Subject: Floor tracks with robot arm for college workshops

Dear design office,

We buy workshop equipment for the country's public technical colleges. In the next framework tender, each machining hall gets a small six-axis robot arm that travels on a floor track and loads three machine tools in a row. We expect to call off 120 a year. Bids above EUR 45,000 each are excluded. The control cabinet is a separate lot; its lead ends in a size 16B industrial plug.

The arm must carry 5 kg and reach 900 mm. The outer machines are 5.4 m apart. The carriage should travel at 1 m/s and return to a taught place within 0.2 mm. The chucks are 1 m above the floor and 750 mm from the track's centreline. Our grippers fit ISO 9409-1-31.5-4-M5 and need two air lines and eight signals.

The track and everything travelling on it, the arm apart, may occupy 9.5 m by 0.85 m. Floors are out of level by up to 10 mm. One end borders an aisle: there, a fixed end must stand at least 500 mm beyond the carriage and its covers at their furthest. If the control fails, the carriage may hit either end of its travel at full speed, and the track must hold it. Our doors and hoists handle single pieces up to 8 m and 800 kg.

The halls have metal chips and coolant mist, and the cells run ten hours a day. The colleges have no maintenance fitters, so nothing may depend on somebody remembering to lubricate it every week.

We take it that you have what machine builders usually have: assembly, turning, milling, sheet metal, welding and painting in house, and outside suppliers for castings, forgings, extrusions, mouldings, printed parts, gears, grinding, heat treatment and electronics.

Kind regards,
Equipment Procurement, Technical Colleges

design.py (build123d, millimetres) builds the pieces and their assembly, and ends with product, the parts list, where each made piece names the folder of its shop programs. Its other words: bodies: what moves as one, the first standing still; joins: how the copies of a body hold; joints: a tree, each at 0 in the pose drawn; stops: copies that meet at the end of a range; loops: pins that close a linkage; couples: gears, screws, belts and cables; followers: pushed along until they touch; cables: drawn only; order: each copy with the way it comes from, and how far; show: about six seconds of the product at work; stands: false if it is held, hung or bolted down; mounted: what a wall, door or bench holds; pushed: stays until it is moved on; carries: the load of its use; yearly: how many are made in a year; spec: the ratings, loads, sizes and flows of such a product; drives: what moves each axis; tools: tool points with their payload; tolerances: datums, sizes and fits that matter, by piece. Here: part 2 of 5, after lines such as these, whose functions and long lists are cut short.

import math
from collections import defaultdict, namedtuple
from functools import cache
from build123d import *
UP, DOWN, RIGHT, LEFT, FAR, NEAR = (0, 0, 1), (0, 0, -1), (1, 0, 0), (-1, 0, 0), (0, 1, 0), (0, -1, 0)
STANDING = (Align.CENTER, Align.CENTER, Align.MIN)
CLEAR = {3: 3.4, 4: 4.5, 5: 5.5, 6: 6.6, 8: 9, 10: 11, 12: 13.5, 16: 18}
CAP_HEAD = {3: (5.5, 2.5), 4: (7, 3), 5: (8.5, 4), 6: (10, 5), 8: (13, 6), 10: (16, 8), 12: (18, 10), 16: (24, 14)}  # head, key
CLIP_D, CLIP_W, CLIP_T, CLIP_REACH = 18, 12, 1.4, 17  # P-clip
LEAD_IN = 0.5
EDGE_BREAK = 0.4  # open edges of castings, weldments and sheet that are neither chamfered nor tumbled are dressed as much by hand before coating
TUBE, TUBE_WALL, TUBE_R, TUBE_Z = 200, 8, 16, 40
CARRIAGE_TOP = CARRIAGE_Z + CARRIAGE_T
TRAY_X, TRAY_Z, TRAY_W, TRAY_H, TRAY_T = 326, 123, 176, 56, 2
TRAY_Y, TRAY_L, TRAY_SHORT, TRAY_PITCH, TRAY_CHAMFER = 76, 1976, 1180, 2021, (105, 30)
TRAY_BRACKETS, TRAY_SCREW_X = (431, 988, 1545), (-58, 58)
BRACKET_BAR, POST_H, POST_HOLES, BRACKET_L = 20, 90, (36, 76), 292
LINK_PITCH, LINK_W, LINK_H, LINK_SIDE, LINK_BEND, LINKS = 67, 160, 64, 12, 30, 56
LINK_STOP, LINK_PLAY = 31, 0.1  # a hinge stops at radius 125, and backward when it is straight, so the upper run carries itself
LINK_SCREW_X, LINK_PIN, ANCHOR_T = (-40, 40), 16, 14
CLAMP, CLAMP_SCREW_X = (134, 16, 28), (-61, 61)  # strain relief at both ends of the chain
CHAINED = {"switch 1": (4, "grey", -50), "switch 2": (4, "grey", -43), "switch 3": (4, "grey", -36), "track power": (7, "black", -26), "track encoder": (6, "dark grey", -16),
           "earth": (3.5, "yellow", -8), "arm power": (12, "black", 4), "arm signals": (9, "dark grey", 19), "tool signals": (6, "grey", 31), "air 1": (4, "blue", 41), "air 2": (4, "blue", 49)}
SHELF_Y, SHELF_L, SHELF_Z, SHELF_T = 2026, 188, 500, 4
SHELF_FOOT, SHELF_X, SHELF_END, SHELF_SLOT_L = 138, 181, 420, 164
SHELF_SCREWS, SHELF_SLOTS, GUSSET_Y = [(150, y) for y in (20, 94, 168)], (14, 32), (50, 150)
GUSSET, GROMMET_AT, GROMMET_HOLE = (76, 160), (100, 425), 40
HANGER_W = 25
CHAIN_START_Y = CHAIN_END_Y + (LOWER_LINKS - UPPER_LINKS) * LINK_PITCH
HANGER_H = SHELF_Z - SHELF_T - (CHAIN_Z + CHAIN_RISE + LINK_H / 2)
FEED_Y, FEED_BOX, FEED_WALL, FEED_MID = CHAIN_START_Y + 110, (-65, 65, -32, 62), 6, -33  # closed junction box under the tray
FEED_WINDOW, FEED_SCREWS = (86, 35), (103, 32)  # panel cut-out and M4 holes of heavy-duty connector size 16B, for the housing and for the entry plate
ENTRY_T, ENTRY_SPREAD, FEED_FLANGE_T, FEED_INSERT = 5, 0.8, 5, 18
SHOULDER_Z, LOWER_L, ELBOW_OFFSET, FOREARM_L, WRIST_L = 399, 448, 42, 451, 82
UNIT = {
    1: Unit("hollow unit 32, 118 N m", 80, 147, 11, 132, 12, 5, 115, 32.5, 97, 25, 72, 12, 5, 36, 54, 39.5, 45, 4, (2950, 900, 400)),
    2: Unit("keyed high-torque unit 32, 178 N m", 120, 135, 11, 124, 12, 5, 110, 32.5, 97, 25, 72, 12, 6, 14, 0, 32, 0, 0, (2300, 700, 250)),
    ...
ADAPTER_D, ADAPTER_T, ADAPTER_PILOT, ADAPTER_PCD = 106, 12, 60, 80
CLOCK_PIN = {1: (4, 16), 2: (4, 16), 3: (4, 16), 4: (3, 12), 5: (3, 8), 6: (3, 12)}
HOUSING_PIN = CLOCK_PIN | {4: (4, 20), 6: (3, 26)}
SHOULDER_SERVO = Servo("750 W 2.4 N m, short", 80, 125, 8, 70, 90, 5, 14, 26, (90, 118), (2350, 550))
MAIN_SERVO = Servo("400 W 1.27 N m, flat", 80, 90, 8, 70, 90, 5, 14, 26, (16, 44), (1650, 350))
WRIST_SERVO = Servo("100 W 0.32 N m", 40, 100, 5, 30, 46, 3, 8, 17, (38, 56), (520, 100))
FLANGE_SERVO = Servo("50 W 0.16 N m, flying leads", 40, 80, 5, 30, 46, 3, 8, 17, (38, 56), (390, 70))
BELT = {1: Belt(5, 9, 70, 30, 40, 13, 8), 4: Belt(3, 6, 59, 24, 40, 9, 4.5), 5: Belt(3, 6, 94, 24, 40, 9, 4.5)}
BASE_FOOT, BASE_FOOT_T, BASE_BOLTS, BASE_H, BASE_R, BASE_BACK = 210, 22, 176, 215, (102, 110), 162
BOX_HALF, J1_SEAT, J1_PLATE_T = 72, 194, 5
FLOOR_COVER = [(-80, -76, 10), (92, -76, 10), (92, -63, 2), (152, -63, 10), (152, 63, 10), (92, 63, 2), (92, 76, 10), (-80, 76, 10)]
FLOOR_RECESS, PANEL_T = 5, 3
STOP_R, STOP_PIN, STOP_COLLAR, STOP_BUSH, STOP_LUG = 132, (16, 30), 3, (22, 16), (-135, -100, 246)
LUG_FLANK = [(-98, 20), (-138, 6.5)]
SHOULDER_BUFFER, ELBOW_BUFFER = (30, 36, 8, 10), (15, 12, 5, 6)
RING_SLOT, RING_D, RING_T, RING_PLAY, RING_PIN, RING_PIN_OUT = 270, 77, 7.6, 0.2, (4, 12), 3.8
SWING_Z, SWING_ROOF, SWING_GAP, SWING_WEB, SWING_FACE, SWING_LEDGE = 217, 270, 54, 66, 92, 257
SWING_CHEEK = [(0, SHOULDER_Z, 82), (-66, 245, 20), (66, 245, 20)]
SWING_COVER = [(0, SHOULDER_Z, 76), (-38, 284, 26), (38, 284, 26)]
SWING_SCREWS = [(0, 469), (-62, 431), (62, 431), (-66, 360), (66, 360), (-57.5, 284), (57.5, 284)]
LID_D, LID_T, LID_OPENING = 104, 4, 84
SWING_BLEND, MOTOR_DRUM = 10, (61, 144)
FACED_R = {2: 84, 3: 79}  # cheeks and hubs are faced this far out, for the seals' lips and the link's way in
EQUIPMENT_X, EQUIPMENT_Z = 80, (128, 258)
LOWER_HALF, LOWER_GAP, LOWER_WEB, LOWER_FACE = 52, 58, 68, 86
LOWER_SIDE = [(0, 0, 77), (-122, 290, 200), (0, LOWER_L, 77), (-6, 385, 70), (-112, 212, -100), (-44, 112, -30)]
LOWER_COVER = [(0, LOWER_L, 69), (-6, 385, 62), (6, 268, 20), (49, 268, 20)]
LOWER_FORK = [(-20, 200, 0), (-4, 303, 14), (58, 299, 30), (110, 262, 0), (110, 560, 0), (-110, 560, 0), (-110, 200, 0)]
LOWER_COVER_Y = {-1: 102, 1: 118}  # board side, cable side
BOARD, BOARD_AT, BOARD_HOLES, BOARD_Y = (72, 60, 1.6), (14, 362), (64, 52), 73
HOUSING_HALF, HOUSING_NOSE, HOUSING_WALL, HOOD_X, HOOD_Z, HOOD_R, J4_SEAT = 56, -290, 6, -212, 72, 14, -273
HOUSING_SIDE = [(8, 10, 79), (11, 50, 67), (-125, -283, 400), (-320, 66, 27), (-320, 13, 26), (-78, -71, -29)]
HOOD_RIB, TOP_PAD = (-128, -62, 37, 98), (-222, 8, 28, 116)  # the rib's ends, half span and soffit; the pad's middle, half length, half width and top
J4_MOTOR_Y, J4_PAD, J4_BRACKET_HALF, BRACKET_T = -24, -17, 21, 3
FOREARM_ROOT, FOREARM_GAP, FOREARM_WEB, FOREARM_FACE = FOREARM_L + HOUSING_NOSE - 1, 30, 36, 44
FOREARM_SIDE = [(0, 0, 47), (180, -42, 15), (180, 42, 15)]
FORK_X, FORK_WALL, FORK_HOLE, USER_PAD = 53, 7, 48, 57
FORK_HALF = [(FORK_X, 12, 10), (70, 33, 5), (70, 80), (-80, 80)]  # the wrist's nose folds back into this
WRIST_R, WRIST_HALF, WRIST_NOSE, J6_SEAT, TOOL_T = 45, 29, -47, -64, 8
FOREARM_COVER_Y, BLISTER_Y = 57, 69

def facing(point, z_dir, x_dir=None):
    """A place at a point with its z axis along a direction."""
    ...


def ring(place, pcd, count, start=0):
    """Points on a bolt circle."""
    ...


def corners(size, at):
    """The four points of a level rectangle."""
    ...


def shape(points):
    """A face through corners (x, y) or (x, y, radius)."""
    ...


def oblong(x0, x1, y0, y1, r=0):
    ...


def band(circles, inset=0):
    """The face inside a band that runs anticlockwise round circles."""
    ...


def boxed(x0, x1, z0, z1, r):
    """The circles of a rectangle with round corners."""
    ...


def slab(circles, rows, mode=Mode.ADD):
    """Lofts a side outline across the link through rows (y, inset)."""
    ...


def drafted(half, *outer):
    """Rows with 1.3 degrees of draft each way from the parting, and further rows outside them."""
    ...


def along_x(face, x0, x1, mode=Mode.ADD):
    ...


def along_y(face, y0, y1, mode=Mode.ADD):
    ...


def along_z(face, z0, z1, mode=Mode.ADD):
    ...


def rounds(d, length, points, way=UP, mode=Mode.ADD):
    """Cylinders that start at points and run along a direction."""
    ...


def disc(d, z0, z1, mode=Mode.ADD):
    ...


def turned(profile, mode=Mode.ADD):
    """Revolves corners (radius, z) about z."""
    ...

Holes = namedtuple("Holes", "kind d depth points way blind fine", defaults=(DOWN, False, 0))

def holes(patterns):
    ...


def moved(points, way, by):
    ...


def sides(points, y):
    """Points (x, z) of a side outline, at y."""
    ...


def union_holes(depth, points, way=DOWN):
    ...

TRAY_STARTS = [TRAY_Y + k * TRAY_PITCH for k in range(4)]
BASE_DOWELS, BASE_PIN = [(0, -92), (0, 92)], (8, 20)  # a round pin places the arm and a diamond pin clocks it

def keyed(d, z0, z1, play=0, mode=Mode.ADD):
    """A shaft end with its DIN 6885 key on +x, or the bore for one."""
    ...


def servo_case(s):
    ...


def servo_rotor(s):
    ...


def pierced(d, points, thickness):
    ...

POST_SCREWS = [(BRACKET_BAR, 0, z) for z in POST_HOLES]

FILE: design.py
TRAY_POST_HOLES = {"screws": Holes("drill", CLEAR[6], BRACKET_BAR, POST_SCREWS, LEFT), "screw heads": Holes("sink", 11, 7, POST_SCREWS, LEFT)}
TRAY_ARM_HOLES = {"tray": Holes("tap", 5, 11, [(TRAY_X + x - TUBE / 2 - BRACKET_BAR, 0, BRACKET_BAR) for x in TRAY_SCREW_X], DOWN, True)}


@cache
def make_tray_post():
    with BuildPart() as post:
        along_z(oblong(0, BRACKET_BAR, -BRACKET_BAR / 2, BRACKET_BAR / 2), 0, POST_H)
        holes(TRAY_POST_HOLES)
    return post.part


@cache
def make_tray_arm():
    with BuildPart() as arm:
        along_z(oblong(0, BRACKET_L, -BRACKET_BAR / 2, BRACKET_BAR / 2), 0, BRACKET_BAR)
        holes(TRAY_ARM_HOLES)
    return arm.part


TRAY_BONDS = [(0, 40), (0, TRAY_L - 40)]  # earth studs on spots masked from the powder, for a lead across each gap
FEED_BOND = (-60, FEED_Y + 130)


def tray(length):
    half, t, (run, drop) = TRAY_W / 2, TRAY_T, TRAY_CHAMFER
    side = [(half - t, t, t), (half - t, TRAY_H), (half, TRAY_H), (half, 0, 2 * t)]
    with BuildPart() as channel:
        along_y(shape(side + [(-p[0], *p[1:]) for p in side[::-1]]), 0, length)
        along_x(shape([(0, -1), (length, -1), (length, TRAY_H - drop), (length - run, TRAY_H), (run, TRAY_H), (0, TRAY_H - drop)]), -TRAY_W, TRAY_W, Mode.INTERSECT)
        rims = channel.edges().filter_by(Plane.YZ).filter_by_position(Axis.Z, TRAY_H - drop, TRAY_H + 1)
        ends = [edge for k in (0, -1) for edge in channel.edges().group_by(Axis.Y)[k] if edge.length > t + 0.1]
        chamfer([*rims, *ends], EDGE_BREAK)  # too long for the tumbler: belt sanded and brushed by hand before powder coating
        pierced(6, [(x, y) for x in TRAY_SCREW_X for y in TRAY_BRACKETS if y < length], t)
        pierced(CLEAR[4], [(x, y) for x, y in TRAY_BONDS if y < length], t)
    return channel.part


@cache
def make_tray():
    return tray(TRAY_L)


def make_tray_short():
    return tray(TRAY_SHORT)


def feed_window(inset=0):
    w, l = (size / 2 - inset for size in FEED_WINDOW)
    return oblong(-w, w, -l, l, 3)


def make_tray_feed():
    start = TRAY_STARTS[1]
    with BuildPart() as channel:
        add(tray(TRAY_L))
        along_z(Pos(0, FEED_Y - start) * feed_window(), 0, TRAY_T, Mode.SUBTRACT)
        pierced(CLEAR[4], [(p[0], p[1] - start) for p in [*corners(FEED_SCREWS, (0, FEED_Y, 0)), FEED_BOND]], TRAY_T)
        pierced(CLEAR[6], [(x, CHAIN_START_Y - start) for x in LINK_SCREW_X], TRAY_T)
    return channel.part


FEED_SOCKET = facing((0, FEED_BOX[3], FEED_MID), FAR)
FEED_AIR = [(FEED_BOX[1], y, FEED_MID) for y in (44, 24)]
FEED_THREADS = {
    "entry plate": Holes("tap", 4, FEED_WALL, corners(FEED_SCREWS, (0, 0, 0))),
    "connector": Holes("tap", 4, FEED_WALL, [tuple((FEED_SOCKET * Pos(p)).position) for p in corners(FEED_SCREWS, (0, 0, 0))], NEAR),
    "air inlets": union_holes(FEED_WALL, FEED_AIR, LEFT),
    "earth": Holes("tap", 4, FEED_WALL, [(FEED_BOX[0], y, FEED_MID) for y in (20, 40)], RIGHT),
}


def make_feed_box():
    """It is wired on the bench; its gasketed lid is drawn as one with it"""
    x0, x1, y0, y1 = FEED_BOX
    with BuildPart() as box:
        along_z(oblong(*FEED_BOX, 5), 2 * FEED_MID, 0)
        along_z(oblong(x0 + FEED_WALL, x1 - FEED_WALL, y0 + 3, y1 - FEED_WALL, 2), 2 * FEED_MID + 3, -FEED_WALL, Mode.SUBTRACT)
        along_z(feed_window(), -FEED_WALL, 0, Mode.SUBTRACT)
        along_y(Pos(0, FEED_MID) * feed_window(), y1 - FEED_WALL, y1, Mode.SUBTRACT)
        holes(FEED_THREADS)
    return box.part


def make_entry_plate():
    """Its membranes close round each cable and tube."""
    with BuildPart() as plate:
        along_z(oblong(-60, 60, -29, 29, 6), 0, ENTRY_T)
        pierced(CLEAR[4], [p[:2] for p in corners(FEED_SCREWS, (0, 0, 0))], ENTRY_T)
        for d, _, x in CHAINED.values():
            pierced(d, [(ENTRY_SPREAD * x, 0)], ENTRY_T)
    return plate.part


def make_feed_connector():
    """It looks along the track, with 180 free under the tray for the controller's hood."""
    with BuildPart() as housing:
        along_z(oblong(-57, 57, -22, 22, 4), 0, FEED_FLANGE_T)
        along_z(oblong(-47, 47, -21, 21, 6), FEED_FLANGE_T, 29)
        along_z(feed_window(2), -FEED_INSERT, 0)  # insert
        along_z(feed_window(), 14, 29, Mode.SUBTRACT)  # the controller's plug goes in here
        pierced(CLEAR[4], [p[:2] for p in corners(FEED_SCREWS, (0, 0, 0))], FEED_FLANGE_T)
    return housing.part


@cache
def make_chain_link():
    """Eye at the origin, pin one pitch along -y; the chain bends toward +z until the slanted ends meet, and the square ends keep it from bending back."""
    h, out, mid, inner = LINK_H / 2, LINK_W / 2, LINK_W / 2 - LINK_SIDE / 2, LINK_W / 2 - LINK_SIDE
    slant, far = h * math.tan(math.radians(LINK_STOP / 2)), -LINK_PITCH
    end = [(-0.05, -h), (-0.05, 0), (-0.05 - slant, h)]
    with BuildPart() as link:
        along_x(shape(end + [(far - y, z) for y, z in end[::-1]]), inner, out)
        rounds(50.6, LINK_SIDE, [(mid + 0.1, 0, 0)], LEFT, Mode.SUBTRACT)
        rounds(50.6, LINK_SIDE, [(mid - 0.1, far, 0)], RIGHT, Mode.SUBTRACT)
        rounds(50, LINK_SIDE / 2 - 0.1, [(out, 0, 0)], LEFT)
        rounds(50, LINK_SIDE / 2 - 0.1, [(inner, far, 0)], RIGHT)
        rounds(LINK_PIN, LINK_SIDE, [(out, 0, 0)], LEFT, Mode.SUBTRACT)
        rounds(LINK_PIN - 0.2, LINK_SIDE - 1, [(inner, far, 0)], RIGHT)
        mirror(about=Plane.YZ)
        for z in (h - 5, 4 - h):  # rungs
            along_x(oblong(far / 2 - 17, far / 2 + 17, z, z + 5), -inner, inner)
    return link.part


CLAMP_SEAT = Pos(0, -LINK_PITCH / 2, ANCHOR_T - LINK_H / 2)
CHAIN_END_THREADS = {"anchor": Holes("tap", 6, ANCHOR_T, [(x, -LINK_PITCH / 2, -LINK_H / 2) for x in LINK_SCREW_X], UP),
                     "cable clamp": Holes("tap", 4, ANCHOR_T, [tuple((CLAMP_SEAT * Pos(x, 0)).position) for x in CLAMP_SCREW_X])}


@cache
def make_chain_end():
    inner, mid, h = LINK_W / 2 - LINK_SIDE, -LINK_PITCH / 2, LINK_H / 2
    with BuildPart() as link:
        add(make_chain_link())
        along_x(oblong(mid - 20, mid + 20, 0, h + 1), -inner, inner, Mode.SUBTRACT)  # open over the clamp
        along_x(oblong(mid - 17, mid + 17, -h, ANCHOR_T - h), -inner, inner)  # anchor rung with brass inserts
        holes(CHAIN_END_THREADS)
    return link.part


def make_cable_clamp():
    """Two rubber-lined jaws, drawn shut on the cables."""
    with BuildPart() as clamp:
        Box(*CLAMP, align=STANDING)
        pierced(CLEAR[4], [(x, 0) for x in CLAMP_SCREW_X], CLAMP[2])
        for d, _, x in CHAINED.values():
            rounds(d, CLAMP[1], [(x, -CLAMP[1] / 2, LINK_H / 2 - ANCHOR_T)], FAR, Mode.SUBTRACT)
    return clamp.part


def make_chain_bracket():
    t, x, z = SHELF_T, SHELF_X, SHELF_Z - CARRIAGE_TOP
    with BuildPart() as bracket:
        along_y(shape([(SHELF_FOOT, 0), (x + t, 0, 2 * t), (x + t, z - t, t), (SHELF_END, z - t), (SHELF_END, z), (x, z, 2 * t), (x, t, t), (SHELF_FOOT, t)]), 0, SHELF_L)
        pierced(CLEAR[8], SHELF_SCREWS, t)
        with BuildSketch(Plane.XY.offset(z)):
            with Locations([(TRAY_X, y) for y in SHELF_SLOTS]):
                SlotOverall(SHELF_SLOT_L, CLEAR[6])
        extrude(amount=-t, mode=Mode.SUBTRACT)
        rounds(GROMMET_HOLE, t, [(x, GROMMET_AT[0], GROMMET_AT[1] - CARRIAGE_TOP)], RIGHT, Mode.SUBTRACT)
    return bracket.part


@cache
def make_gusset():
    w, h = GUSSET
    with BuildPart() as gusset:
        along_z(shape([(0, -8), (0, -h), (4, -h), (w, -4), (w, 0), (8, 0)]), 0, SHELF_T)
    return gusset.part


def make_grommet():
    r = GROMMET_HOLE / 2
    with BuildPart() as grommet:
        turned([(r - 4, -3, 1), (r + 4, -3, 1), (r + 4, 0), (r, 0), (r, SHELF_T), (r + 4, SHELF_T), (r + 4, SHELF_T + 3, 1), (r - 4, SHELF_T + 3, 1)])
    return grommet.part


@cache
def make_chain_spacer():
    with BuildPart() as spacer:
        disc(HANGER_W, 0, HANGER_H)
        Hole(CLEAR[6] / 2)
    return spacer.part


# ================================================================ arm: outer shapes, parted at y = 0
@cache
def base_skin():
    half = BASE_FOOT / 2
    with BuildPart() as skin:
        slab(boxed(40, 190, 12, BASE_H - 1, 5), drafted(BOX_HALF))  # connector box
        along_x(shape([(-80, 0), (80, 0), (80, 190), (50, 220), (-50, 220), (-80, 190)]), 0, BASE_BACK, Mode.INTERSECT)
        slab(boxed(40, 159, -10, 30, 5), drafted(68))  # plinth under the box
        with BuildPart():  # foot
            slab(boxed(-half - 2, half + 2, -10, BASE_FOOT_T + 2, 5), drafted(half))
            along_z(shape([(200, 0), (0, 200), (-200, 0), (0, -200)]), -20, 40, Mode.INTERSECT)
        turned([(0, 0), (BASE_R[0], 0), (BASE_R[1], BASE_H), (0, BASE_H)])
        split(bisect_by=Plane.XY)
    return skin.part


@cache
def swing_skin():
    with BuildPart() as skin:
        slab(SWING_CHEEK, [(SWING_GAP, 3), (SWING_GAP + 3, 0), (76, 2), (SWING_FACE, 5.5)])
        mirror(about=Plane.XZ)
        turned([(0, 240), (108, 240), (128, 340), (128, 500), (0, 500)], Mode.INTERSECT)
        turned([(0, SWING_Z), (BASE_R[1], SWING_Z), (115, SWING_ROOF, 18), (0, SWING_ROOF)])  # skirt
        for side in (-1, 1):
            slab([(-16, 238, 10), (16, 238, 10)], [(side * 105, 0), (side * 115, 1)])  # calibration pad
            y, z, r = side * SWING_GAP, SWING_ROOF, SWING_BLEND + 1
            along_x(shape([(y, z, SWING_BLEND), (y, z + r), (y + 3 * side, z + r), (y + 3 * side, z - 3), (y - r * side, z - 3), (y - r * side, z)]), -76, 76)  # blend into the cheek
        with BuildPart():  # stop lug
            slab(boxed(*STOP_LUG[:2], SWING_Z + 3, STOP_LUG[2], 4), drafted(LUG_FLANK[0][1]))
            along_z(shape(LUG_FLANK + [(x, -y) for x, y in LUG_FLANK[::-1]]), SWING_Z, SWING_ROOF, Mode.INTERSECT)
    return skin.part


@cache
def lower_arm_skin():
    with BuildPart() as skin:
        slab(LOWER_SIDE, drafted(LOWER_GAP, (LOWER_FACE, 7)))
        along_x(shape([(-100, 560), (-100, 258), (-40, 192), (40, 192), (100, 258), (100, 560)]), -100, 100, Mode.INTERSECT)  # flare to the fork
        with BuildPart() as waist:
            slab(LOWER_SIDE, drafted(LOWER_HALF))
            ends = waist.edges().group_by(Axis.Y)
            fillet(ends[0] + ends[-1], 5)
            split(bisect_by=Plane.XY.offset(210), keep=Keep.BOTTOM)
        along_y(shape(LOWER_FORK), -LOWER_GAP, LOWER_GAP, Mode.SUBTRACT)
        lead_in = shape([(72, -LOWER_GAP + 0.5), (80, -LOWER_GAP - 3.5), (80, LOWER_GAP + 3.5), (72, LOWER_GAP - 0.5)])
        revolve(Pos(0, 0, LOWER_L) * lead_in, Axis((0, 0, LOWER_L), NEAR), 180, mode=Mode.SUBTRACT)  # leads the seals' lips into the fork
        for z in EQUIPMENT_Z:
            slab(boxed(EQUIPMENT_X - 10, EQUIPMENT_X, z - 7, z + 7, 2), drafted(33))  # equipment pad
    return skin.part


@cache
def housing_body(wall=0):
    with BuildPart() as body:
        slab(HOUSING_SIDE, [(y, inset + wall) for y, inset in drafted(HOUSING_HALF - 1 - wall)])
        ends = body.edges().group_by(Axis.Y)
        fillet(ends[0] + ends[-1], 19 - wall)
        split(bisect_by=Plane.YZ.offset(HOUSING_NOSE))
    return body.part


@cache
def housing_skin():
    with BuildPart() as skin:
        add(housing_body())
        revolve(shape([(0, -HOUSING_HALF), (70, -HOUSING_HALF), (71.5, 0), (70, HOUSING_HALF), (0, HOUSING_HALF)]), Axis.Y)  # elbow hub
        x, long, wide, top = TOP_PAD
        slab(boxed(x - long, x + long, top - 15, top, 3), drafted(wide))  # equipment pad
    return skin.part


def fork_outline():
    return shape(FORK_HALF + [(p[0], -p[1], *p[2:]) for p in FORK_HALF[::-1]])


@cache
def forearm_skin():
    with BuildPart() as skin:
        slab(FOREARM_SIDE, drafted(FOREARM_FACE))
        slab(boxed(94, 152, 40, USER_PAD + 3, 3), drafted(20))  # pad of the user socket
        along_y(oblong(-60, FOREARM_ROOT, -70, USER_PAD), -50, 50, Mode.INTERSECT)
        along_y(fork_outline(), -FOREARM_GAP, FOREARM_GAP, Mode.SUBTRACT)
    return skin.part


@cache
def swing_cover_body(wall=0):
    with BuildPart() as body:
        slab(SWING_COVER, [(SWING_FACE, wall), (107 - wall / 2, 1 + wall), (124 - wall, 14 + wall)])
        with Locations((0, 123 - 700, SHOULDER_Z)):  # crown
            Sphere(700 - wall, mode=Mode.INTERSECT)
    return body.part


@cache
def lower_cover_body(side, wall=0):
    face = LOWER_COVER_Y[side]
    with BuildPart() as body:
        slab(LOWER_COVER, [(side * y, inset) for y, inset in ((LOWER_FACE, wall), (face - 10 - wall / 2, 0.5 + wall), (face - wall, 11 + wall / 2))])
    return body.part


@cache
def forearm_cover_body(wall=0):
    with BuildPart() as body:
        along_y(band(FOREARM_SIDE, 1 + wall), FOREARM_FACE, FOREARM_COVER_Y - wall)
        fillet(body.edges().group_by(Axis.Y)[-1], 10 - wall)
        split(bisect_by=Plane.YZ.offset(FOREARM_ROOT - wall), keep=Keep.BOTTOM)
    return body.part


def shoulder_cover_body(wall=0):
    r, end = MOTOR_DRUM[0] - wall, MOTOR_DRUM[1] - wall
    with BuildPart() as body:
        add(swing_cover_body(wall))
        revolve(Pos(0, 0, SHOULDER_Z) * shape([(0, 110), (r - 1, 110), (r - 3, end, 7 - wall), (0, end)]), Axis((0, 0, SHOULDER_Z), FAR))
    return body.part


def wrist_cover_body(wall=0):
    with BuildPart() as body:
        add(forearm_cover_body(wall))
        slab([(0, 0, 32), (MOTOR[5].position.X, 0, 37)], [(FOREARM_COVER_Y - 2 - wall, wall), (BLISTER_Y - wall, 7 + wall)])
    return body.part


# ================================================================ arm: reducers, servos and belts
def centres(b):
    """Distance between a belt's pulleys."""
    r1, r2, c = b.small * b.pitch / (2 * math.pi), b.large * b.pitch / (2 * math.pi), 100
    for _ in range(20):
        a = math.asin((r2 - r1) / c)
        c = (b.teeth * b.pitch - r1 * (math.pi - 2 * a) - r2 * (math.pi + 2 * a)) / (2 * math.cos(a))
    return c


def belt_level(j):
    """The middle of the belt, along the reducer's axis."""
    return -UNIT[j].inz - BELT[j].face / 2


# Each reducer's seat in the link that holds it: z toward the output, x toward the motor.
PILOT_DEEP = 1.5
J4_MOTOR_Z = ELBOW_OFFSET - math.sqrt(centres(BELT[4]) ** 2 - J4_MOTOR_Y**2)
SEAT = {
    1: Pos(0, 0, J1_SEAT),
    2: facing((0, UNIT[2].outz - SWING_GAP - PILOT_DEEP, 0), NEAR),
    3: facing((0, UNIT[3].outz - LOWER_GAP - PILOT_DEEP, 0), NEAR),
    4: facing((J4_SEAT, 0, ELBOW_OFFSET), LEFT, (0, J4_MOTOR_Y, J4_MOTOR_Z - ELBOW_OFFSET)),
    5: facing((0, -FOREARM_WEB - UNIT[5].ft, 0), FAR),
    6: facing((J6_SEAT, 0, 0), LEFT),
}
PLATE_T = {1: J1_PLATE_T, 4: BRACKET_T, 5: BRACKET_T}
PULLEY_GAP = 0.5
MOTOR = {j: SEAT[j] * Pos(centres(b), 0, -UNIT[j].inz - b.face - b.hub - PULLEY_GAP - PLATE_T[j]) for j, b in BELT.items()}
MOTOR |= {4: facing(MOTOR[4].position, LEFT), 5: facing((centres(BELT[5]), -FOREARM_WEB, 0), NEAR)}
MOTOR |= {j: SEAT[j] * Pos(0, 0, -UNIT[j].depth - ADAPTER_T) for j in (2, 3)} | {6: facing((WRIST_NOSE, 0, 0), LEFT)}
SERVO = {1: MAIN_SERVO, 2: SHOULDER_SERVO, 3: MAIN_SERVO, 4: WRIST_SERVO, 5: WRIST_SERVO, 6: FLANGE_SERVO}


def unit_threads(j):
    """Tapped holes of a reducer's housing, output and input."""
    u = UNIT[j]
    return ({"adapter": Holes("tap", 4, 10, ring(Pos(0, 0, -u.depth), ADAPTER_PCD, 4), UP)} if j in (2, 3) else {},
            {"link": Holes("tap", u.om, 2.3 * u.om, ring(Pos(0, 0, u.outz), u.opcd, u.on))},
            {"pulley": Holes("tap", u.im, 2 * u.im, ring(Pos(0, 0, -u.inz), u.ipcd, 4, 45), UP)} if u.ind else {})


def housing_pins(j, place):
    return ring(place, UNIT[j].pcd, 2, 105) if j == 6 else ring(place, UNIT[j].pcd, 1, 180 / UNIT[j].n)


def output_pin(j, place):
    return ring(place, UNIT[j].opcd, 1, -22.5 if j == 6 else 180 / UNIT[j].on)


def mark(point, way):
    """One of two marks across a joint's seam, which line up when the axis is at zero."""
    return Holes("drill", 3, 1.2, [point], way, True)


def input_d(u):
    return u.ind or u.bore + 10


def wave_generator(u, play=0, mode=Mode.ADD):
    if u.depth > 8:
        disc(0.6 * u.body + 2 * play, -0.7 * u.depth - play, -0.2 * u.depth + play, mode)


def make_reducer_housing(j):
    u = UNIT[j]
    with BuildPart() as case:
        disc(u.body - 0.03, -u.depth, 0)
        disc(max(u.body - 0.03, u.outd + 10), 0, u.outz - 2.5)
        chamfer(case.edges().group_by(Axis.Z)[0] + case.edges().group_by(Axis.Z)[-1], LEAD_IN)
        disc(u.od, 0, u.ft)
        rounds(CLEAR[u.m], u.ft, ring(Pos(), u.pcd, u.n), UP, Mode.SUBTRACT)
        rounds(HOUSING_PIN[j][0], u.ft, housing_pins(j, Pos()), UP, Mode.SUBTRACT)
        disc(u.outd + 0.1, 2, u.outz, Mode.SUBTRACT)  # the output turns here on its crossed rollers
        Hole(input_d(u) / 2 + 0.05)
        wave_generator(u, 0.1, Mode.SUBTRACT)
        if j in (2, 3):
            disc(ADAPTER_PILOT, -u.depth, 3 - u.depth, Mode.SUBTRACT)
        holes(unit_threads(j)[0])
    return case.part


def make_reducer_output(j):
    u = UNIT[j]
    with BuildPart() as output:
        disc(u.outd - 0.03, 2.3, u.outz)
        chamfer(output.edges().group_by(Axis.Z)[-1], 0.3)
        if u.ind:
            Hole(u.bore / 2)
        holes(unit_threads(j)[1])
        rounds(CLOCK_PIN[j][0], 2 * CLOCK_PIN[j][0], output_pin(j, Pos(0, 0, u.outz)), DOWN, Mode.SUBTRACT)
    return output.part


def make_reducer_input(j):
    u = UNIT[j]
    with BuildPart() as shaft:
        disc(input_d(u), -u.inz, 2.1)
        wave_generator(u)
        if u.ind:
            Hole(u.bore / 2)
        else:
            keyed(u.bore, -u.inz, 1, mode=Mode.SUBTRACT)
        holes(unit_threads(j)[2])
    return shaft.part


@cache
def make_servo(s):
    front, back = s.sockets
    with BuildPart() as case:
        add(servo_case(s))
        if s.side == 80:
            along_x(oblong(-14, 14, -back, -front, 2), 38, 47)  # keyed power and encoder sockets
        else:
            along_x(oblong(-9, 9, -back, -front, 2), 14, 22, Mode.SUBTRACT)  # the same, sunk, or the potted outlet of flying leads
    return case.part


@cache
def make_rotor(s):
    return servo_rotor(s)


def make_motor_tie(s, d, both):
    """A cable tie round a servo and what lies along it on +y, or on both sides."""
    half, flat = s.side / 2 - 1, s.pcd / 2 * math.sqrt(0.5) - CAP_HEAD[s.m][0] / 2 - 0.9
    side = [(half, flat, 1), (flat, half, 1), (0, (s.side + d) / 2, d / 2), (-flat, half, 1), (-half, flat, 1)]
    hull = side + [(-x, -y, r) for x, y, r in side if x or both]
    with BuildPart() as tie:
        along_z(band(hull, -1.2) - band(hull), 0, 4.8)
        along_z(oblong(half + 1.5, half + 7, -4, 4), -1.5, 6.3)  # head
    return tie.part


def tooth_form(b):
    """Land under the pitch line, tooth height, and half widths at root and tip."""
    return (0.57, 2.06, 1.6, 0.9) if b.pitch == 5 else (0.38, 1.15, 0.95, 0.5)


def toothed(b, count, z):
    """A pulley's rim between its two flanges."""
    land, high, root, tip = tooth_form(b)
    r = count * b.pitch / (2 * math.pi) - land
    groove = [(r, -root - 0.1), (r - high - 0.1, -tip - 0.1), (r - high - 0.1, tip + 0.1), (r, root + 0.1)]
    along_z(shape([tuple(Vector(u, 0).rotate(Axis.Z, 360 * k / count + math.degrees(v / r)))[:2] for k in range(count) for u, v in groove]), z, z + b.face)
    for start in (z, z + b.face - 1):
        disc(2 * r + 4, start, start + 1)


@cache
def make_motor_pulley(j):
    b, d = BELT[j], SERVO[j].shaft
    with BuildPart() as pulley:
        disc(d + 12, 0, b.hub)
        toothed(b, b.small, b.hub)
        keyed(d, 0, b.hub + b.face, mode=Mode.SUBTRACT)
        holes(pulley_threads(j))
    return pulley.part


def pulley_threads(j):
    return {"set screw": Holes("tap", 3, 6.5, [(-SERVO[j].shaft / 2 - 6, 0, BELT[j].hub / 2)], RIGHT)}


@cache
def make_reducer_pulley(j):
    b, u = BELT[j], UNIT[j]
    bolts = ring(Pos(), u.ipcd, 4, 45)
    with BuildPart() as pulley:
        toothed(b, b.large, 0)
        Hole(u.bore / 2 - 0.005)  # M7
        rounds(CLEAR[u.im], b.face, bolts, UP, Mode.SUBTRACT)
        rounds(CAP_HEAD[u.im][0] + 0.3, u.im, bolts, UP, Mode.SUBTRACT)
    return pulley.part


def make_belt(j):
    """The reducer's pulley is at the origin, the motor's along x."""
    b = BELT[j]
    (land, high, root, tip), c = tooth_form(b), centres(b)
    r1, r2 = (n * b.pitch / (2 * math.pi) for n in (b.large, b.small))
    a = math.acos((r1 - r2) / c)  # the way that the upper run faces
    wrap, run = r1 * (math.pi - a), c * math.sin(a)

    def at(s, h):
        if s > b.teeth * b.pitch / 2 + 1e-6 or s < 0:
            x, y = at(-s % (b.teeth * b.pitch), h)
            return x, -y
        if s < wrap:
            return -(r1 + h) * math.cos(s / r1), (r1 + h) * math.sin(s / r1)
        if s < wrap + run:
            return (r1 + h) * math.cos(a) + (s - wrap) * math.sin(a), (r1 + h) * math.sin(a) - (s - wrap) * math.cos(a)
        return c + (r2 + h) * math.cos(a - (s - wrap - run) / r2), (r2 + h) * math.sin(a - (s - wrap - run) / r2)

    tooth = [(-root, -land), (-tip, -land - high), (tip, -land - high), (root, -land)]
    with BuildPart() as belt:
        along_z(band([(0, 0, r1), (c, 0, r2)], -0.25 * b.pitch), -b.width / 2, b.width / 2)
        along_z(shape([at(k * b.pitch + s, h) for k in range(b.teeth) for s, h in tooth]), -b.width, b.width, Mode.SUBTRACT)
    return belt.part


def motor_holes(s, at=(0, 0)):
    """Threads for a servo on a plate."""
    t = J1_PLATE_T if s.side == 80 else BRACKET_T
    return {"motor screws": Holes("tap", s.m, t, ring(Pos(*at, t), s.pcd, 4, 45))}


J1_PLATE_SCREWS, J5_PLATE_SCREWS = corners((44, 100), (0, 0, 0)), [(0, -29, BRACKET_T), (0, 29, BRACKET_T)]


def motor_plate(s, length, width, thickness, screws, m):
    with BuildPart() as plate:
        with BuildSketch():
            RectangleRounded(length, width, 4)
            Circle(s.pilot / 2 + 0.15, mode=Mode.SUBTRACT)
            with Locations([p[:2] for p in screws]):  # slots tension the belt
                SlotOverall(CLEAR[m] + 4, CLEAR[m], mode=Mode.SUBTRACT)
        extrude(amount=thickness)
        holes(motor_holes(s))
    return plate.part


def make_motor_plate_1():
    return motor_plate(MAIN_SERVO, 84, 114, J1_PLATE_T, J1_PLATE_SCREWS, 5)


def make_motor_plate_5():
    return motor_plate(WRIST_SERVO, 42, 70, BRACKET_T, J5_PLATE_SCREWS, 4)


J4_FACE = MOTOR[4].position.X
J4_FOOT, J4_NOTCH = (J4_FACE + 16, J4_FACE + 54, 24), (-39, J4_PAD + 7)
J4_BRACKET_SCREWS = [(J4_FACE + x, 12, J4_PAD + BRACKET_T) for x in (26, 44)]

J4_BRACKET_HOLES = {"motor screws": Holes("tap", 3, BRACKET_T, ring(MOTOR[4] * Pos(0, 0, BRACKET_T), WRIST_SERVO.pcd, 4, 45), RIGHT)}


def make_motor_bracket_4():
    t, x, z, half, (start, end, wide) = BRACKET_T, J4_FACE, J4_PAD, J4_BRACKET_HALF, J4_FOOT
    with BuildPart() as bracket:
        along_y(shape([(x - t, z, 2 * t), (end, z), (end, z + t), (x, z + t, t), (x, J4_MOTOR_Z + half), (x - t, J4_MOTOR_Z + half)]), J4_MOTOR_Y - half, J4_MOTOR_Y + half)
        along_z(oblong(start, end, J4_MOTOR_Y, wide), z, z + t)
        along_x(oblong(-60, J4_NOTCH[0], z, J4_NOTCH[1]), x - t, end, Mode.SUBTRACT)  # clears the housing's round corner
        with BuildSketch(Plane.XY.offset(z)):
            with Locations([p[:2] for p in J4_BRACKET_SCREWS]):  # slots tension the belt
                SlotOverall(CLEAR[4] + 5, CLEAR[4], rotation=90)
        extrude(amount=t, mode=Mode.SUBTRACT)
        rounds(WRIST_SERVO.pilot + 0.3, t, [MOTOR[4].position], LEFT, Mode.SUBTRACT)
        holes(J4_BRACKET_HOLES)
    return bracket.part


def stop_ring_outline():
    u = UNIT[4]
    with BuildSketch() as outline:
        Circle(RING_D / 2)
        SlotArc(Edge.make_circle(u.pcd / 2, start_angle=-RING_SLOT / 2, end_angle=RING_SLOT / 2), RING_PIN[0] + 1, mode=Mode.SUBTRACT)
    return outline.face()


def make_stop_ring():
    with BuildPart() as stop:
        along_z(stop_ring_outline(), 0, RING_T)
        Hole(UNIT[4].body / 2 + RING_PLAY)
    return stop.part


ADAPTER_PROFILE = [(17, 3), (MAIN_SERVO.pilot / 2, 3), (MAIN_SERVO.pilot / 2, LEAD_IN), (MAIN_SERVO.pilot / 2 + LEAD_IN, 0), (ADAPTER_D / 2, 0), (ADAPTER_D / 2, ADAPTER_T),
                   (ADAPTER_PILOT / 2 - 0.02, ADAPTER_T), (ADAPTER_PILOT / 2 - 0.02, ADAPTER_T + 2), (ADAPTER_PILOT / 2 - LEAD_IN, ADAPTER_T + 2.5), (17, ADAPTER_T + 2.5)]
ADAPTER_HOLES = {
    "reducer screws": Holes("drill", CLEAR[4], ADAPTER_T, ring(Pos(), ADAPTER_PCD, 4), UP),
    "screw heads": Holes("sink", 7.5, 4.5, ring(Pos(), ADAPTER_PCD, 4), UP),
    "motor screws": Holes("tap", 5, ADAPTER_T, ring(Pos(), MAIN_SERVO.pcd, 4, 45), UP),
}


@cache
def make_motor_adapter():
    with BuildPart() as adapter:
        turned(ADAPTER_PROFILE)
        holes(ADAPTER_HOLES)
    return adapter.part


NOSE_L = WRIST_NOSE - J6_SEAT
NOSE_PROFILE = [(FLANGE_SERVO.pilot / 2 + LEAD_IN, 0), (UNIT[6].od / 2, 0), (UNIT[6].od / 2, NOSE_L), (UNIT[6].body / 2 + LEAD_IN, NOSE_L), (UNIT[6].body / 2, NOSE_L - LEAD_IN),
                (UNIT[6].body / 2, 7.5), (FLANGE_SERVO.pilot / 2, 7.5), (FLANGE_SERVO.pilot / 2, LEAD_IN)]
J6_MARK = Vector(RIGHT).rotate(Axis.Z, 22.5)
NOSE_HOLES = {"reducer screws": Holes("drill", CLEAR[3], NOSE_L, ring(Pos(), UNIT[6].pcd, UNIT[6].n), UP),
              "motor screws": Holes("tap", 3, 6, ring(Pos(), FLANGE_SERVO.pcd, 4, 45), UP, True),
              "dowels": Holes("ream", HOUSING_PIN[6][0], NOSE_L, housing_pins(6, Pos()), UP),
              "axis 6 mark": mark(tuple(J6_MARK * UNIT[6].od / 2 + Vector(0, 0, NOSE_L - 4)), tuple(-J6_MARK))}


def make_nose_ring():
    with BuildPart() as nose:
        turned(NOSE_PROFILE)
        holes(NOSE_HOLES)
    return nose.part


# Tool face to ISO 9409-1-31.5-4-M5: spigot 40, bore 20, four M5 and a 5 mm dowel hole on 31.5.
TOOL_PROFILE = [(10, 0), (UNIT[6].outd / 2, 0), (UNIT[6].outd / 2, -PILOT_DEEP), (20, -PILOT_DEEP), (20, TOOL_T - LEAD_IN), (20 - LEAD_IN, TOOL_T), (10 + LEAD_IN, TOOL_T), (10, TOOL_T - LEAD_IN)]
TOOL_SCREWS = ring(Pos(0, 0, TOOL_T), UNIT[6].opcd, UNIT[6].on)[1:]
TOOL_HOLES = {
    "tool screws": Holes("tap", 5, TOOL_T + PILOT_DEEP, ring(Pos(0, 0, TOOL_T), 31.5, 4, 45)),
    "tool dowel": Holes("ream", 5, TOOL_T + PILOT_DEEP, ring(Pos(0, 0, TOOL_T), 31.5, 1)),
    "reducer screws": Holes("drill", CLEAR[3], TOOL_T, TOOL_SCREWS),
    "screw heads": Holes("sink", 6, 3.5, TOOL_SCREWS),
    "reducer dowel": Holes("ream", CLOCK_PIN[6][0], TOOL_T, output_pin(6, Pos(0, 0, TOOL_T))),
    "axis 6 mark": mark(tuple(J6_MARK * TOOL_PROFILE[3][0] + Vector(0, 0, 3)), tuple(-J6_MARK)),
}


def make_tool_flange():
    with BuildPart() as flange:
        turned(TOOL_PROFILE)
        holes(TOOL_HOLES)
    return flange.part


BEARING = (25, 37, 7)  # 6805, sealed
JOURNAL, BEARING_SEAT = BEARING[0] + 0.01, BEARING[1] + 0.02  # k5 and G7: it is pressed on the stub at the bench, and slides into the wrist
STUB_SPIGOT, STUB_T = 40, 3
STUB_REACH = FOREARM_WEB - WRIST_HALF
STUB_PROFILE = [(9, STUB_T - 1), (10, STUB_T), (28, STUB_T), (28, 0), (STUB_SPIGOT / 2 - 0.02, 0), (STUB_SPIGOT / 2 - 0.02, -5), (STUB_SPIGOT / 2 - LEAD_IN, -5.5), (14.2, -5.5), (14.2, -STUB_REACH),
                (JOURNAL / 2, -STUB_REACH), (JOURNAL / 2, -STUB_REACH - 6.5), (BEARING[0] / 2 - LEAD_IN, -STUB_REACH - 7), (9, -STUB_REACH - 7)]
STUB_HOLES = {"screws": Holes("drill", CLEAR[3], STUB_T, ring(Pos(0, 0, STUB_T), 48, 4, 45))}


def make_wrist_stub():
    with BuildPart() as stub:
        turned(STUB_PROFILE)
        holes(STUB_HOLES)
    return stub.part


# The flat reducer of axis 5 has no input bearings: its pulley runs on two 6800, one each side of the belt's middle, on an axle in the output's bore
PULLEY_BEARING, AXLE_SHOULDER = (10, 19, 5), -0.5
LAND_BORE, LAND_T, SPACER_D, HEAD_RECESS = 17, 1, 12, 31.5  # the pulley's land lies between the outer rings and takes the wave generator's thrust both ways
LAND_Z = AXLE_SHOULDER - PULLEY_BEARING[2] - LAND_T
AXLE_END, AXLE_R, AXLE_HEAD_R = LAND_Z - PULLEY_BEARING[2], PULLEY_BEARING[0] / 2 + 0.003, UNIT[5].bore / 2 + 0.015
AXLE_PROFILE = [(0, AXLE_END), (AXLE_R - LEAD_IN, AXLE_END), (AXLE_R, AXLE_END + LEAD_IN), (AXLE_R, AXLE_SHOULDER), (6, AXLE_SHOULDER), (6, 3), (AXLE_HEAD_R - LEAD_IN, 3),
                (AXLE_HEAD_R, 3 + LEAD_IN), (AXLE_HEAD_R, UNIT[5].outz), (0, UNIT[5].outz)]


def make_pulley_axle():
    with BuildPart() as axle:
        turned(AXLE_PROFILE)
    return axle.part


def make_axle_pulley():
    b, u, lead = BELT[5], UNIT[5], 0.3
    seat, land = PULLEY_BEARING[1] / 2 - 0.005, LAND_Z + u.inz + b.face  # both seats are M7
    with BuildPart() as pulley:
        toothed(b, b.large, 0)
        turned([(0, 0), (HEAD_RECESS / 2, 0), (HEAD_RECESS / 2, u.im), (seat + lead, u.im), (seat, u.im + lead), (seat, land), (LAND_BORE / 2, land),
                (LAND_BORE / 2, land + LAND_T), (seat, land + LAND_T), (seat, b.face - lead), (seat + lead, b.face), (0, b.face)], Mode.SUBTRACT)
        rounds(CLEAR[u.im], b.face, ring(Pos(), u.ipcd, 4, 45), UP, Mode.SUBTRACT)
    return pulley.part


# Face seals between the links: outside diameter, and the gap that the lip bridges
SEAL = {1: (200, SWING_Z - BASE_H), 2: (140, SWING_GAP - LOWER_HALF), 3: (125, LOWER_GAP - HOUSING_HALF), 4: (UNIT[4].od + 4, 1)}
SEAL_SEAT, SEAL_SQUEEZE, SEAL_GRIP = 3, 1.2, 0.3  # drawn free: fitted, the lip is pressed back by about a fifth of the height
FORK_SEAL_SEAT, FORK_SQUEEZE = 4.5, 1  # the long lips of axes 2 and 3 run on faced cheeks, and fold back into their seats while the link slides into its fork


def seal_heights(j):
    """Back, front of the body and tip of the lip, from the link's face."""
    seat, squeeze = (FORK_SEAL_SEAT, FORK_SQUEEZE) if j in FACED_R else (SEAL_SEAT, SEAL_SQUEEZE)
    return -seat, -2 if j in FACED_R else 0, SEAL[j][1] + squeeze


@cache
def make_joint_seal(j):
    r, (back, front, lip) = (SEAL[j][0] + SEAL_GRIP) / 2, seal_heights(j)
    with BuildPart() as seal:
        turned([(r - 5, back), (r, back), (r, front), (r - (3 if j in FACED_R else 2), front), (r - 0.8, lip), (r - 1.8, lip), (r - 5, front)])
    return seal.part


COLLAR_SEAT = 1.6


def sleeve_profile(j):
    """A liner for a reducer's spinning bore, its head pressed into the link and its collar shut in between link and reducer."""
    u = UNIT[j]
    r, end = u.bore / 2 - 1, -u.outz - u.inz - BELT[j].face - 1
    return [(r - 1.5, end), (r, end), (r, 0), (r + 5, 0), (r + 5, COLLAR_SEAT - 0.1), (r + 3.045, COLLAR_SEAT - 0.1), (r + 3.045, 5.5), (r + 2.5, 6), (r - 0.5, 6), (r - 1.5, 5)]


def cable_sleeve(j):
    with BuildPart() as sleeve:
        turned(sleeve_profile(j))
    return sleeve.part


def make_cable_sleeve_1():
    return cable_sleeve(1)


def make_cable_sleeve_4():
    return cable_sleeve(4)


LINER_R, LINER_Z = STUB_PROFILE[0][0] + 0.045, STUB_PROFILE[-1][1]  # its collar is shut in between the stub and motor 6
STUB_LINER = [(7, LINER_Z - 1.7), (11.5, LINER_Z - 1.7), (11.5, LINER_Z), (LINER_R, LINER_Z), (LINER_R, STUB_T - LEAD_IN), (LINER_R - LEAD_IN, STUB_T), (7.7, STUB_T), (7, STUB_T - 0.7)]


def make_cable_sleeve_5():
    with BuildPart() as sleeve:
        turned(STUB_LINER)
    return sleeve.part


# ================================================================ arm: castings
def flange_threads(j, depth, way, z=0):
    return Holes("tap", UNIT[j].m, depth, ring(SEAT[j] * Pos(0, 0, z), UNIT[j].pcd, UNIT[j].n), way)


def flange_pin(j, depth, way, z=0):
    return Holes("ream", HOUSING_PIN[j][0], depth, housing_pins(j, SEAT[j] * Pos(0, 0, z)), way, j == 6)


# Clips that hold the loom, wrapped in foam tape, on each side of axes 1 to 3; ties on motors 2, 3 and 5 are the other fixed points
CLIPS = {"carriage": facing((34, CLIP_REACH, FLOOR_RECESS), UP, FAR), "swing": facing((42, SWING_WEB + 2, 284), FAR),
         "lower arm": facing((13, LOWER_WEB + 2, 325), FAR, LEFT), "upper arm": facing((-92, 3, -10), UP, NEAR)}


def clip_hole(link, way):
    return Holes("tap", 5, 6.5, [tuple(CLIPS[link].position)], way, True)


# ---------------------------------------------------------------- base
DECK_Z, J1_LEDGE = 180, MOTOR[1].position.Z + J1_PLATE_T
J1_LEDGE_FACE = (40, 134, -57.5, 57.5, 11)
FLOOR_SCREWS = corners((130, 136), (10, 0, FLOOR_RECESS))
PANEL, PANEL_SCREWS = (-68, 68, 18, 196), [(y, z) for y in (-62, 62) for z in (26, 107, 188)]
HATCH, HATCH_T = (90, 158, 120, 196), 6
HATCH_SCREWS = [(x, z) for x in (HATCH[0] + 6, HATCH[1] - 6) for z in (HATCH[2] + 6, HATCH[3] - 14)]
BASE_BOLT_POINTS = corners((BASE_BOLTS, BASE_BOLTS), (0, 0, 0))
BASE_HOLES = {
    "seal seat": Holes("sink", SEAL[1][0], SEAL_SEAT, [(0, 0, BASE_H)]),
    "flange face": Holes("sink", UNIT[1].od + 3, 3, [(0, 0, J1_SEAT + 3)]),
    "reducer seat": Holes("seat", UNIT[1].body, J1_SEAT - DECK_Z, [(0, 0, J1_SEAT)]),
    "reducer screws": flange_threads(1, J1_SEAT - DECK_Z, DOWN),
    "reducer dowel": flange_pin(1, J1_SEAT - DECK_Z, DOWN),
    "foot bolts": Holes("drill", CLEAR[12], BASE_FOOT_T + 2, BASE_BOLT_POINTS, UP),
    "bolt faces": Holes("sink", 25, 4, moved(BASE_BOLT_POINTS, UP, BASE_FOOT_T + 2)),
    "dowels": Holes("ream", BASE_PIN[0], BASE_PIN[1] / 2 + 1, [(x, y, 0) for x, y in BASE_DOWELS], UP, True),
    "floor cover": Holes("tap", 4, 9, FLOOR_SCREWS, UP, True),
    "motor plate": Holes("tap", 5, 12, [(MOTOR[1].position.X + x, y, J1_LEDGE) for x, y, _ in J1_PLATE_SCREWS], UP, True),
    "panel": Holes("tap", 4, 9, [(BASE_BACK, y, z) for y, z in PANEL_SCREWS], LEFT, True),
    "hatch": Holes("tap", 3, 7, sides(HATCH_SCREWS, -BOX_HALF), FAR, True),
    "earth": Holes("tap", 4, 7.5, [(134, 59, 160)], FAR, True),  # reached through the belt hatch
    "stop pin": Holes("ream", STOP_PIN[0], BASE_H - 2 - DECK_Z, [(STOP_R, 0, BASE_H - 2)]),
    "stop face": Holes("sink", STOP_BUSH[0] + 2, 2, [(STOP_R, 0, BASE_H)]),
    "axis 1 mark": mark((0, -BASE_R[1], BASE_H - 6), FAR),
}


@cache
def base_room():
    """What the core leaves hollow; it runs out through the openings."""
    with BuildPart() as room:
        turned([(0, 22), (94, 22, 6), (100, DECK_Z, 8), (55, DECK_Z), (55, J1_SEAT + 2), (SEAL[1][0] / 2 - 3, J1_SEAT + 2, 5), (SEAL[1][0] / 2 - 3, BASE_H + 6), (0, BASE_H + 6)])
        along_x(oblong(-59, 59, 22, DECK_Z, 6), 40, 148)
        along_z(oblong(-70, 146, -58, 58, 8), -8, 30)
        along_x(oblong(-54, 54, 30, 178, 8), 140, BASE_BACK + 6)
        along_y(oblong(102, 144, 132, 172, 8), -BOX_HALF - 3, -50)  # belt hatch
        for side in (-1, 1):  # ribs that carry the motor plate
            along_z(oblong(56, 118, side * 44, side * 100, 5), J1_LEDGE - 2, J1_LEDGE + 20, Mode.SUBTRACT)
    return room.part


def make_base():
    with BuildPart() as base:
        add(base_skin())
        add(base_room(), mode=Mode.SUBTRACT)
        along_z(shape(FLOOR_COVER), 0, FLOOR_RECESS, Mode.SUBTRACT)
        along_z(oblong(*J1_LEDGE_FACE), J1_LEDGE - 3, J1_LEDGE, Mode.SUBTRACT)
        holes(BASE_HOLES)
    return base.part


PIN_R, PIN_TOP = STOP_PIN[0] / 2, STOP_COLLAR + STOP_BUSH[1]
STOP_PROFILE = [(0, -STOP_PIN[1]), (PIN_R - 1, -STOP_PIN[1]), (PIN_R + 0.02, 1 - STOP_PIN[1]), (PIN_R + 0.02, 0), (STOP_BUSH[0] / 2, 0), (STOP_BUSH[0] / 2, STOP_COLLAR),
                (PIN_R, STOP_COLLAR), (PIN_R, PIN_TOP - 1), (PIN_R - 1, PIN_TOP), (0, PIN_TOP)]


def make_stop_pin():
    with BuildPart() as pin:
        turned(STOP_PROFILE)
    return pin.part


def make_floor_cover():
    with BuildPart() as cover:
        along_z(shape([(x - math.copysign(0.5, x), y - math.copysign(0.5, y), r) for x, y, r in FLOOR_COVER]), 0, 2)
        pierced(CLEAR[4], [p[:2] for p in FLOOR_SCREWS], 2)
        pierced(CLEAR[5], [tuple(CLIPS["carriage"].position)[:2]], 2)
    return cover.part


POWER_AT, SIGNAL_AT, USER_AT, AIR_PORTS = (-26, 72), (-16, 142), (34, 138), [(y, 171) for y in (-42, -14, 14, 42)]
POWER_SCREWS, SIGNAL_SCREWS, USER_SCREWS = (18, 66), (28, 28), (18, 30)
PANEL_HOLES = {
    "sockets": Holes("tap", 3, PANEL_T, [p for size, at in ((POWER_SCREWS, POWER_AT), (SIGNAL_SCREWS, SIGNAL_AT), (USER_SCREWS, USER_AT)) for p in corners(size, (*at, PANEL_T))]),
    "air ports": union_holes(PANEL_T, [(y, z, PANEL_T) for y, z in AIR_PORTS[1:3]]),
    "spare ports": Holes("tap", 5, PANEL_T, [(y, z, PANEL_T) for y, z in AIR_PORTS[::3]]),
}


def make_connector_panel():
    with BuildPart() as panel:
        along_z(oblong(*PANEL, 5), 0, PANEL_T)
        pierced(CLEAR[4], PANEL_SCREWS, PANEL_T)
        along_z(Pos(POWER_AT) * oblong(-11, 11, -27, 27, 2), 0, PANEL_T, Mode.SUBTRACT)
        pierced(27, [SIGNAL_AT], PANEL_T)
        pierced(19, [USER_AT], PANEL_T)
        holes(PANEL_HOLES)
    return panel.part


def socket_flange(screws):
    along_z(oblong(-screws[0] / 2 - 4, screws[0] / 2 + 4, -screws[1] / 2 - 4, screws[1] / 2 + 4, 3), 0, 3)
    rounds(CLEAR[3], 3, corners(screws, (0, 0, 0)), UP, Mode.SUBTRACT)


def make_power_socket():
    with BuildPart() as plug:
        socket_flange(POWER_SCREWS)
        along_z(oblong(-10.5, 10.5, -26.5, 26.5, 2), -14, 0)
        along_z(oblong(-12, 12, -28, 28, 3), 3, 16)
    return plug.part


def make_signal_socket():
    with BuildPart() as plug:
        socket_flange(SIGNAL_SCREWS)
        turned([(0, -14), (13, -14), (13, 8), (16, 8), (16, 20, 1), (8, 20), (8, 24), (0, 24)])
    return plug.part


@cache
def make_user_socket():
    with BuildPart() as plug:
        socket_flange(USER_SCREWS)
        turned([(0, -8), (9, -8), (9, 3), (11, 3), (11, 9), (12.5, 9), (12.5, 19, 1), (4, 19), (4, 22), (0, 22)])
    return plug.part


def make_belt_hatch():
    with BuildPart() as hatch:
        along_z(oblong(*HATCH, 6), 0, 3)
        loft([Pos(0, 0, z) * oblong(HATCH[0] + e + 4, HATCH[1] - e - 4, HATCH[2] + e, HATCH[3] - e, 5) for z, e in ((3, 6), (HATCH_T, 9))])
        pierced(CLEAR[3], HATCH_SCREWS, 3)
    return hatch.part


# ---------------------------------------------------------------- swing
J1_FACE, SWING_FLOOR, SWING_CLAMPS = J1_SEAT + UNIT[1].outz, 229, [(x, z) for x in (-42, 42) for z in (298, 318)]
LID_SCREWS = ring(Pos(0, 0, SWING_ROOF - LID_T), 94, 2)
SHOULDER = facing((0, -SWING_WEB, SHOULDER_Z), NEAR)
SWING_HOLES = {
    "axis 1 pilot": Holes("seat", UNIT[1].outd, J1_FACE - SWING_Z, [(0, 0, SWING_Z)], UP),
    "sleeve seat": Holes("seat", UNIT[1].bore + 4, 13, [(0, 0, J1_FACE)], UP),
    "collar seat": Holes("sink", UNIT[1].bore + 9, COLLAR_SEAT, [(0, 0, J1_FACE)], UP),
    "axis 1 screws": Holes("drill", CLEAR[5], 13, ring(Pos(0, 0, J1_FACE), UNIT[1].opcd, UNIT[1].on), UP),
    "near clamping holes": Holes("drill", CLEAR[6], 14, sides(SWING_CLAMPS, -SWING_WEB - 2), FAR),
    "far clamping holes": Holes("drill", CLEAR[6], 14, sides(SWING_CLAMPS, SWING_WEB + 2), NEAR),
    "lid screws": Holes("tap", 3, 8, LID_SCREWS),
    "earth": Holes("tap", 4, 7.5, [(-18, SWING_WEB + 2, 324)], NEAR, True),
    "axis 2 screw face": Holes("sink", 92, 3, [(0, -SWING_WEB - 3, SHOULDER_Z)], FAR),
    "axis 2 screws": Holes("drill", CLEAR[6], SWING_WEB - SWING_GAP, ring(SHOULDER, UNIT[2].opcd, UNIT[2].on), FAR),
    "axis 2 pilot": Holes("sink", UNIT[2].outd, PILOT_DEEP, [(0, -SWING_GAP, SHOULDER_Z)], NEAR),
    "near cover": Holes("tap", 4, 10, sides(SWING_SCREWS, -SWING_FACE), FAR, True),
    "far cover": Holes("tap", 4, 10, sides(SWING_SCREWS, SWING_FACE), NEAR, True),
    "calibration pad": Holes("tap", 6, 8, sides([(-16, 238), (16, 238)], -115), FAR, True),
    "axis 1 dowel": Holes("ream", CLOCK_PIN[1][0], 13, output_pin(1, Pos(0, 0, J1_FACE)), UP),
    "axis 2 dowel": Holes("ream", CLOCK_PIN[2][0], SWING_WEB - SWING_GAP, output_pin(2, SHOULDER), FAR),
    "buffers": Holes("tap", SHOULDER_BUFFER[2], 12, [(x, -28, SWING_ROOF) for x in (-74, 63)]),
    "loom clip": clip_hole("swing", NEAR),
    "axis 1 mark": mark((0, -115, 238), FAR),
    "axis 2 mark": mark((0, -SWING_GAP - 6, SHOULDER_Z + SWING_CHEEK[0][2]), DOWN),
}


@cache
def swing_room():
    with BuildPart() as room:
        turned([(0, SWING_FLOOR), (97, SWING_FLOOR, 6), (97, SWING_ROOF - 12, 8), (LID_OPENING / 2, SWING_ROOF - 12), (LID_OPENING / 2, SWING_ROOF - LID_T),
                (LID_D / 2 + 1, SWING_ROOF - LID_T), (LID_D / 2 + 1, SWING_ROOF + 5), (0, SWING_ROOF + 5)])
        for side in (-1, 1):
            along_y(band(SWING_COVER, 12), side * (SWING_WEB + 2), side * (SWING_FACE + 3))
        along_z(oblong(-34, 34, 61, 87, 6), 232, 315)  # cable way up the far cheek
        rounds(120, 20, [(0, SWING_GAP - 2, SHOULDER_Z)], FAR)  # the motor and the harness pass here
    return room.part


def make_swing():
    with BuildPart() as swing:
        add(swing_skin())
        add(swing_room(), mode=Mode.SUBTRACT)
        for side in (-1, 1):  # ledges under the covers
            along_y(oblong(-90, 90, SWING_LEDGE, 300), side * SWING_FACE, side * 130, Mode.SUBTRACT)
        holes(SWING_HOLES)
    return swing.part


@cache
def make_hole_plug():
    """Shuts a clamping hole from under the cover."""
    r = CLEAR[6] / 2 + 0.2
    with BuildPart() as plug:
        turned([(0, -14), (r - 0.5, -14), (r, -13), (r, 0), (5, 0), (5, 1.5), (0, 1.5)])
    return plug.part


def make_swing_lid():
    with BuildPart() as lid:
        disc(LID_D, 0, LID_T)
        pierced(CLEAR[3], [p[:2] for p in LID_SCREWS], LID_T)
        rounds(6.5, 2, [(x, y, LID_T) for x, y, _ in LID_SCREWS], DOWN, Mode.SUBTRACT)
    return lid.part


COVER_GRIP = 4


def shell(outer, inner, screws, way, m):
    """A hollow cover with sunk screw bosses."""
    with BuildPart() as cover:
        add(outer)
        with BuildPart(mode=Mode.SUBTRACT):
            add(inner)
            rounds(CAP_HEAD[m][0] + 4.4, 70, moved(screws, way, -1), way, Mode.SUBTRACT)
        rounds(CLEAR[m], COVER_GRIP, screws, way, Mode.SUBTRACT)
        rounds(CAP_HEAD[m][0] + 1, 70, moved(screws, way, COVER_GRIP), way, Mode.SUBTRACT)
    return cover.part


@cache
def make_swing_cover():
    return shell(swing_cover_body(), swing_cover_body(3), sides(SWING_SCREWS, SWING_FACE), FAR, 4)


def make_shoulder_cover():
    return shell(shoulder_cover_body(), shoulder_cover_body(3), sides(SWING_SCREWS, SWING_FACE), FAR, 4)


# ---------------------------------------------------------------- lower arm
def buffer_holes(side, along):
    """Two tapped holes square to a side of the fork's floor, at a distance along it."""
    a, b = (Vector(x, 0, z) for x, z, _ in LOWER_FORK[side:side + 2])
    run = (b - a).normalized()
    return Holes("tap", ELBOW_BUFFER[2], ELBOW_BUFFER[3] + 1.3, [tuple(a + run * along + Vector(0, y)) for y in (-25, 25)], (run.Z, 0, -run.X), True)


ELBOW = facing((0, -LOWER_WEB, LOWER_L), NEAR)
HUB_WEB, GATE_FLAT = SEAT[2].position.Y + 14, -76
BOARD_POSTS = [p[:2] for p in corners(BOARD_HOLES, (*BOARD_AT, 0))]
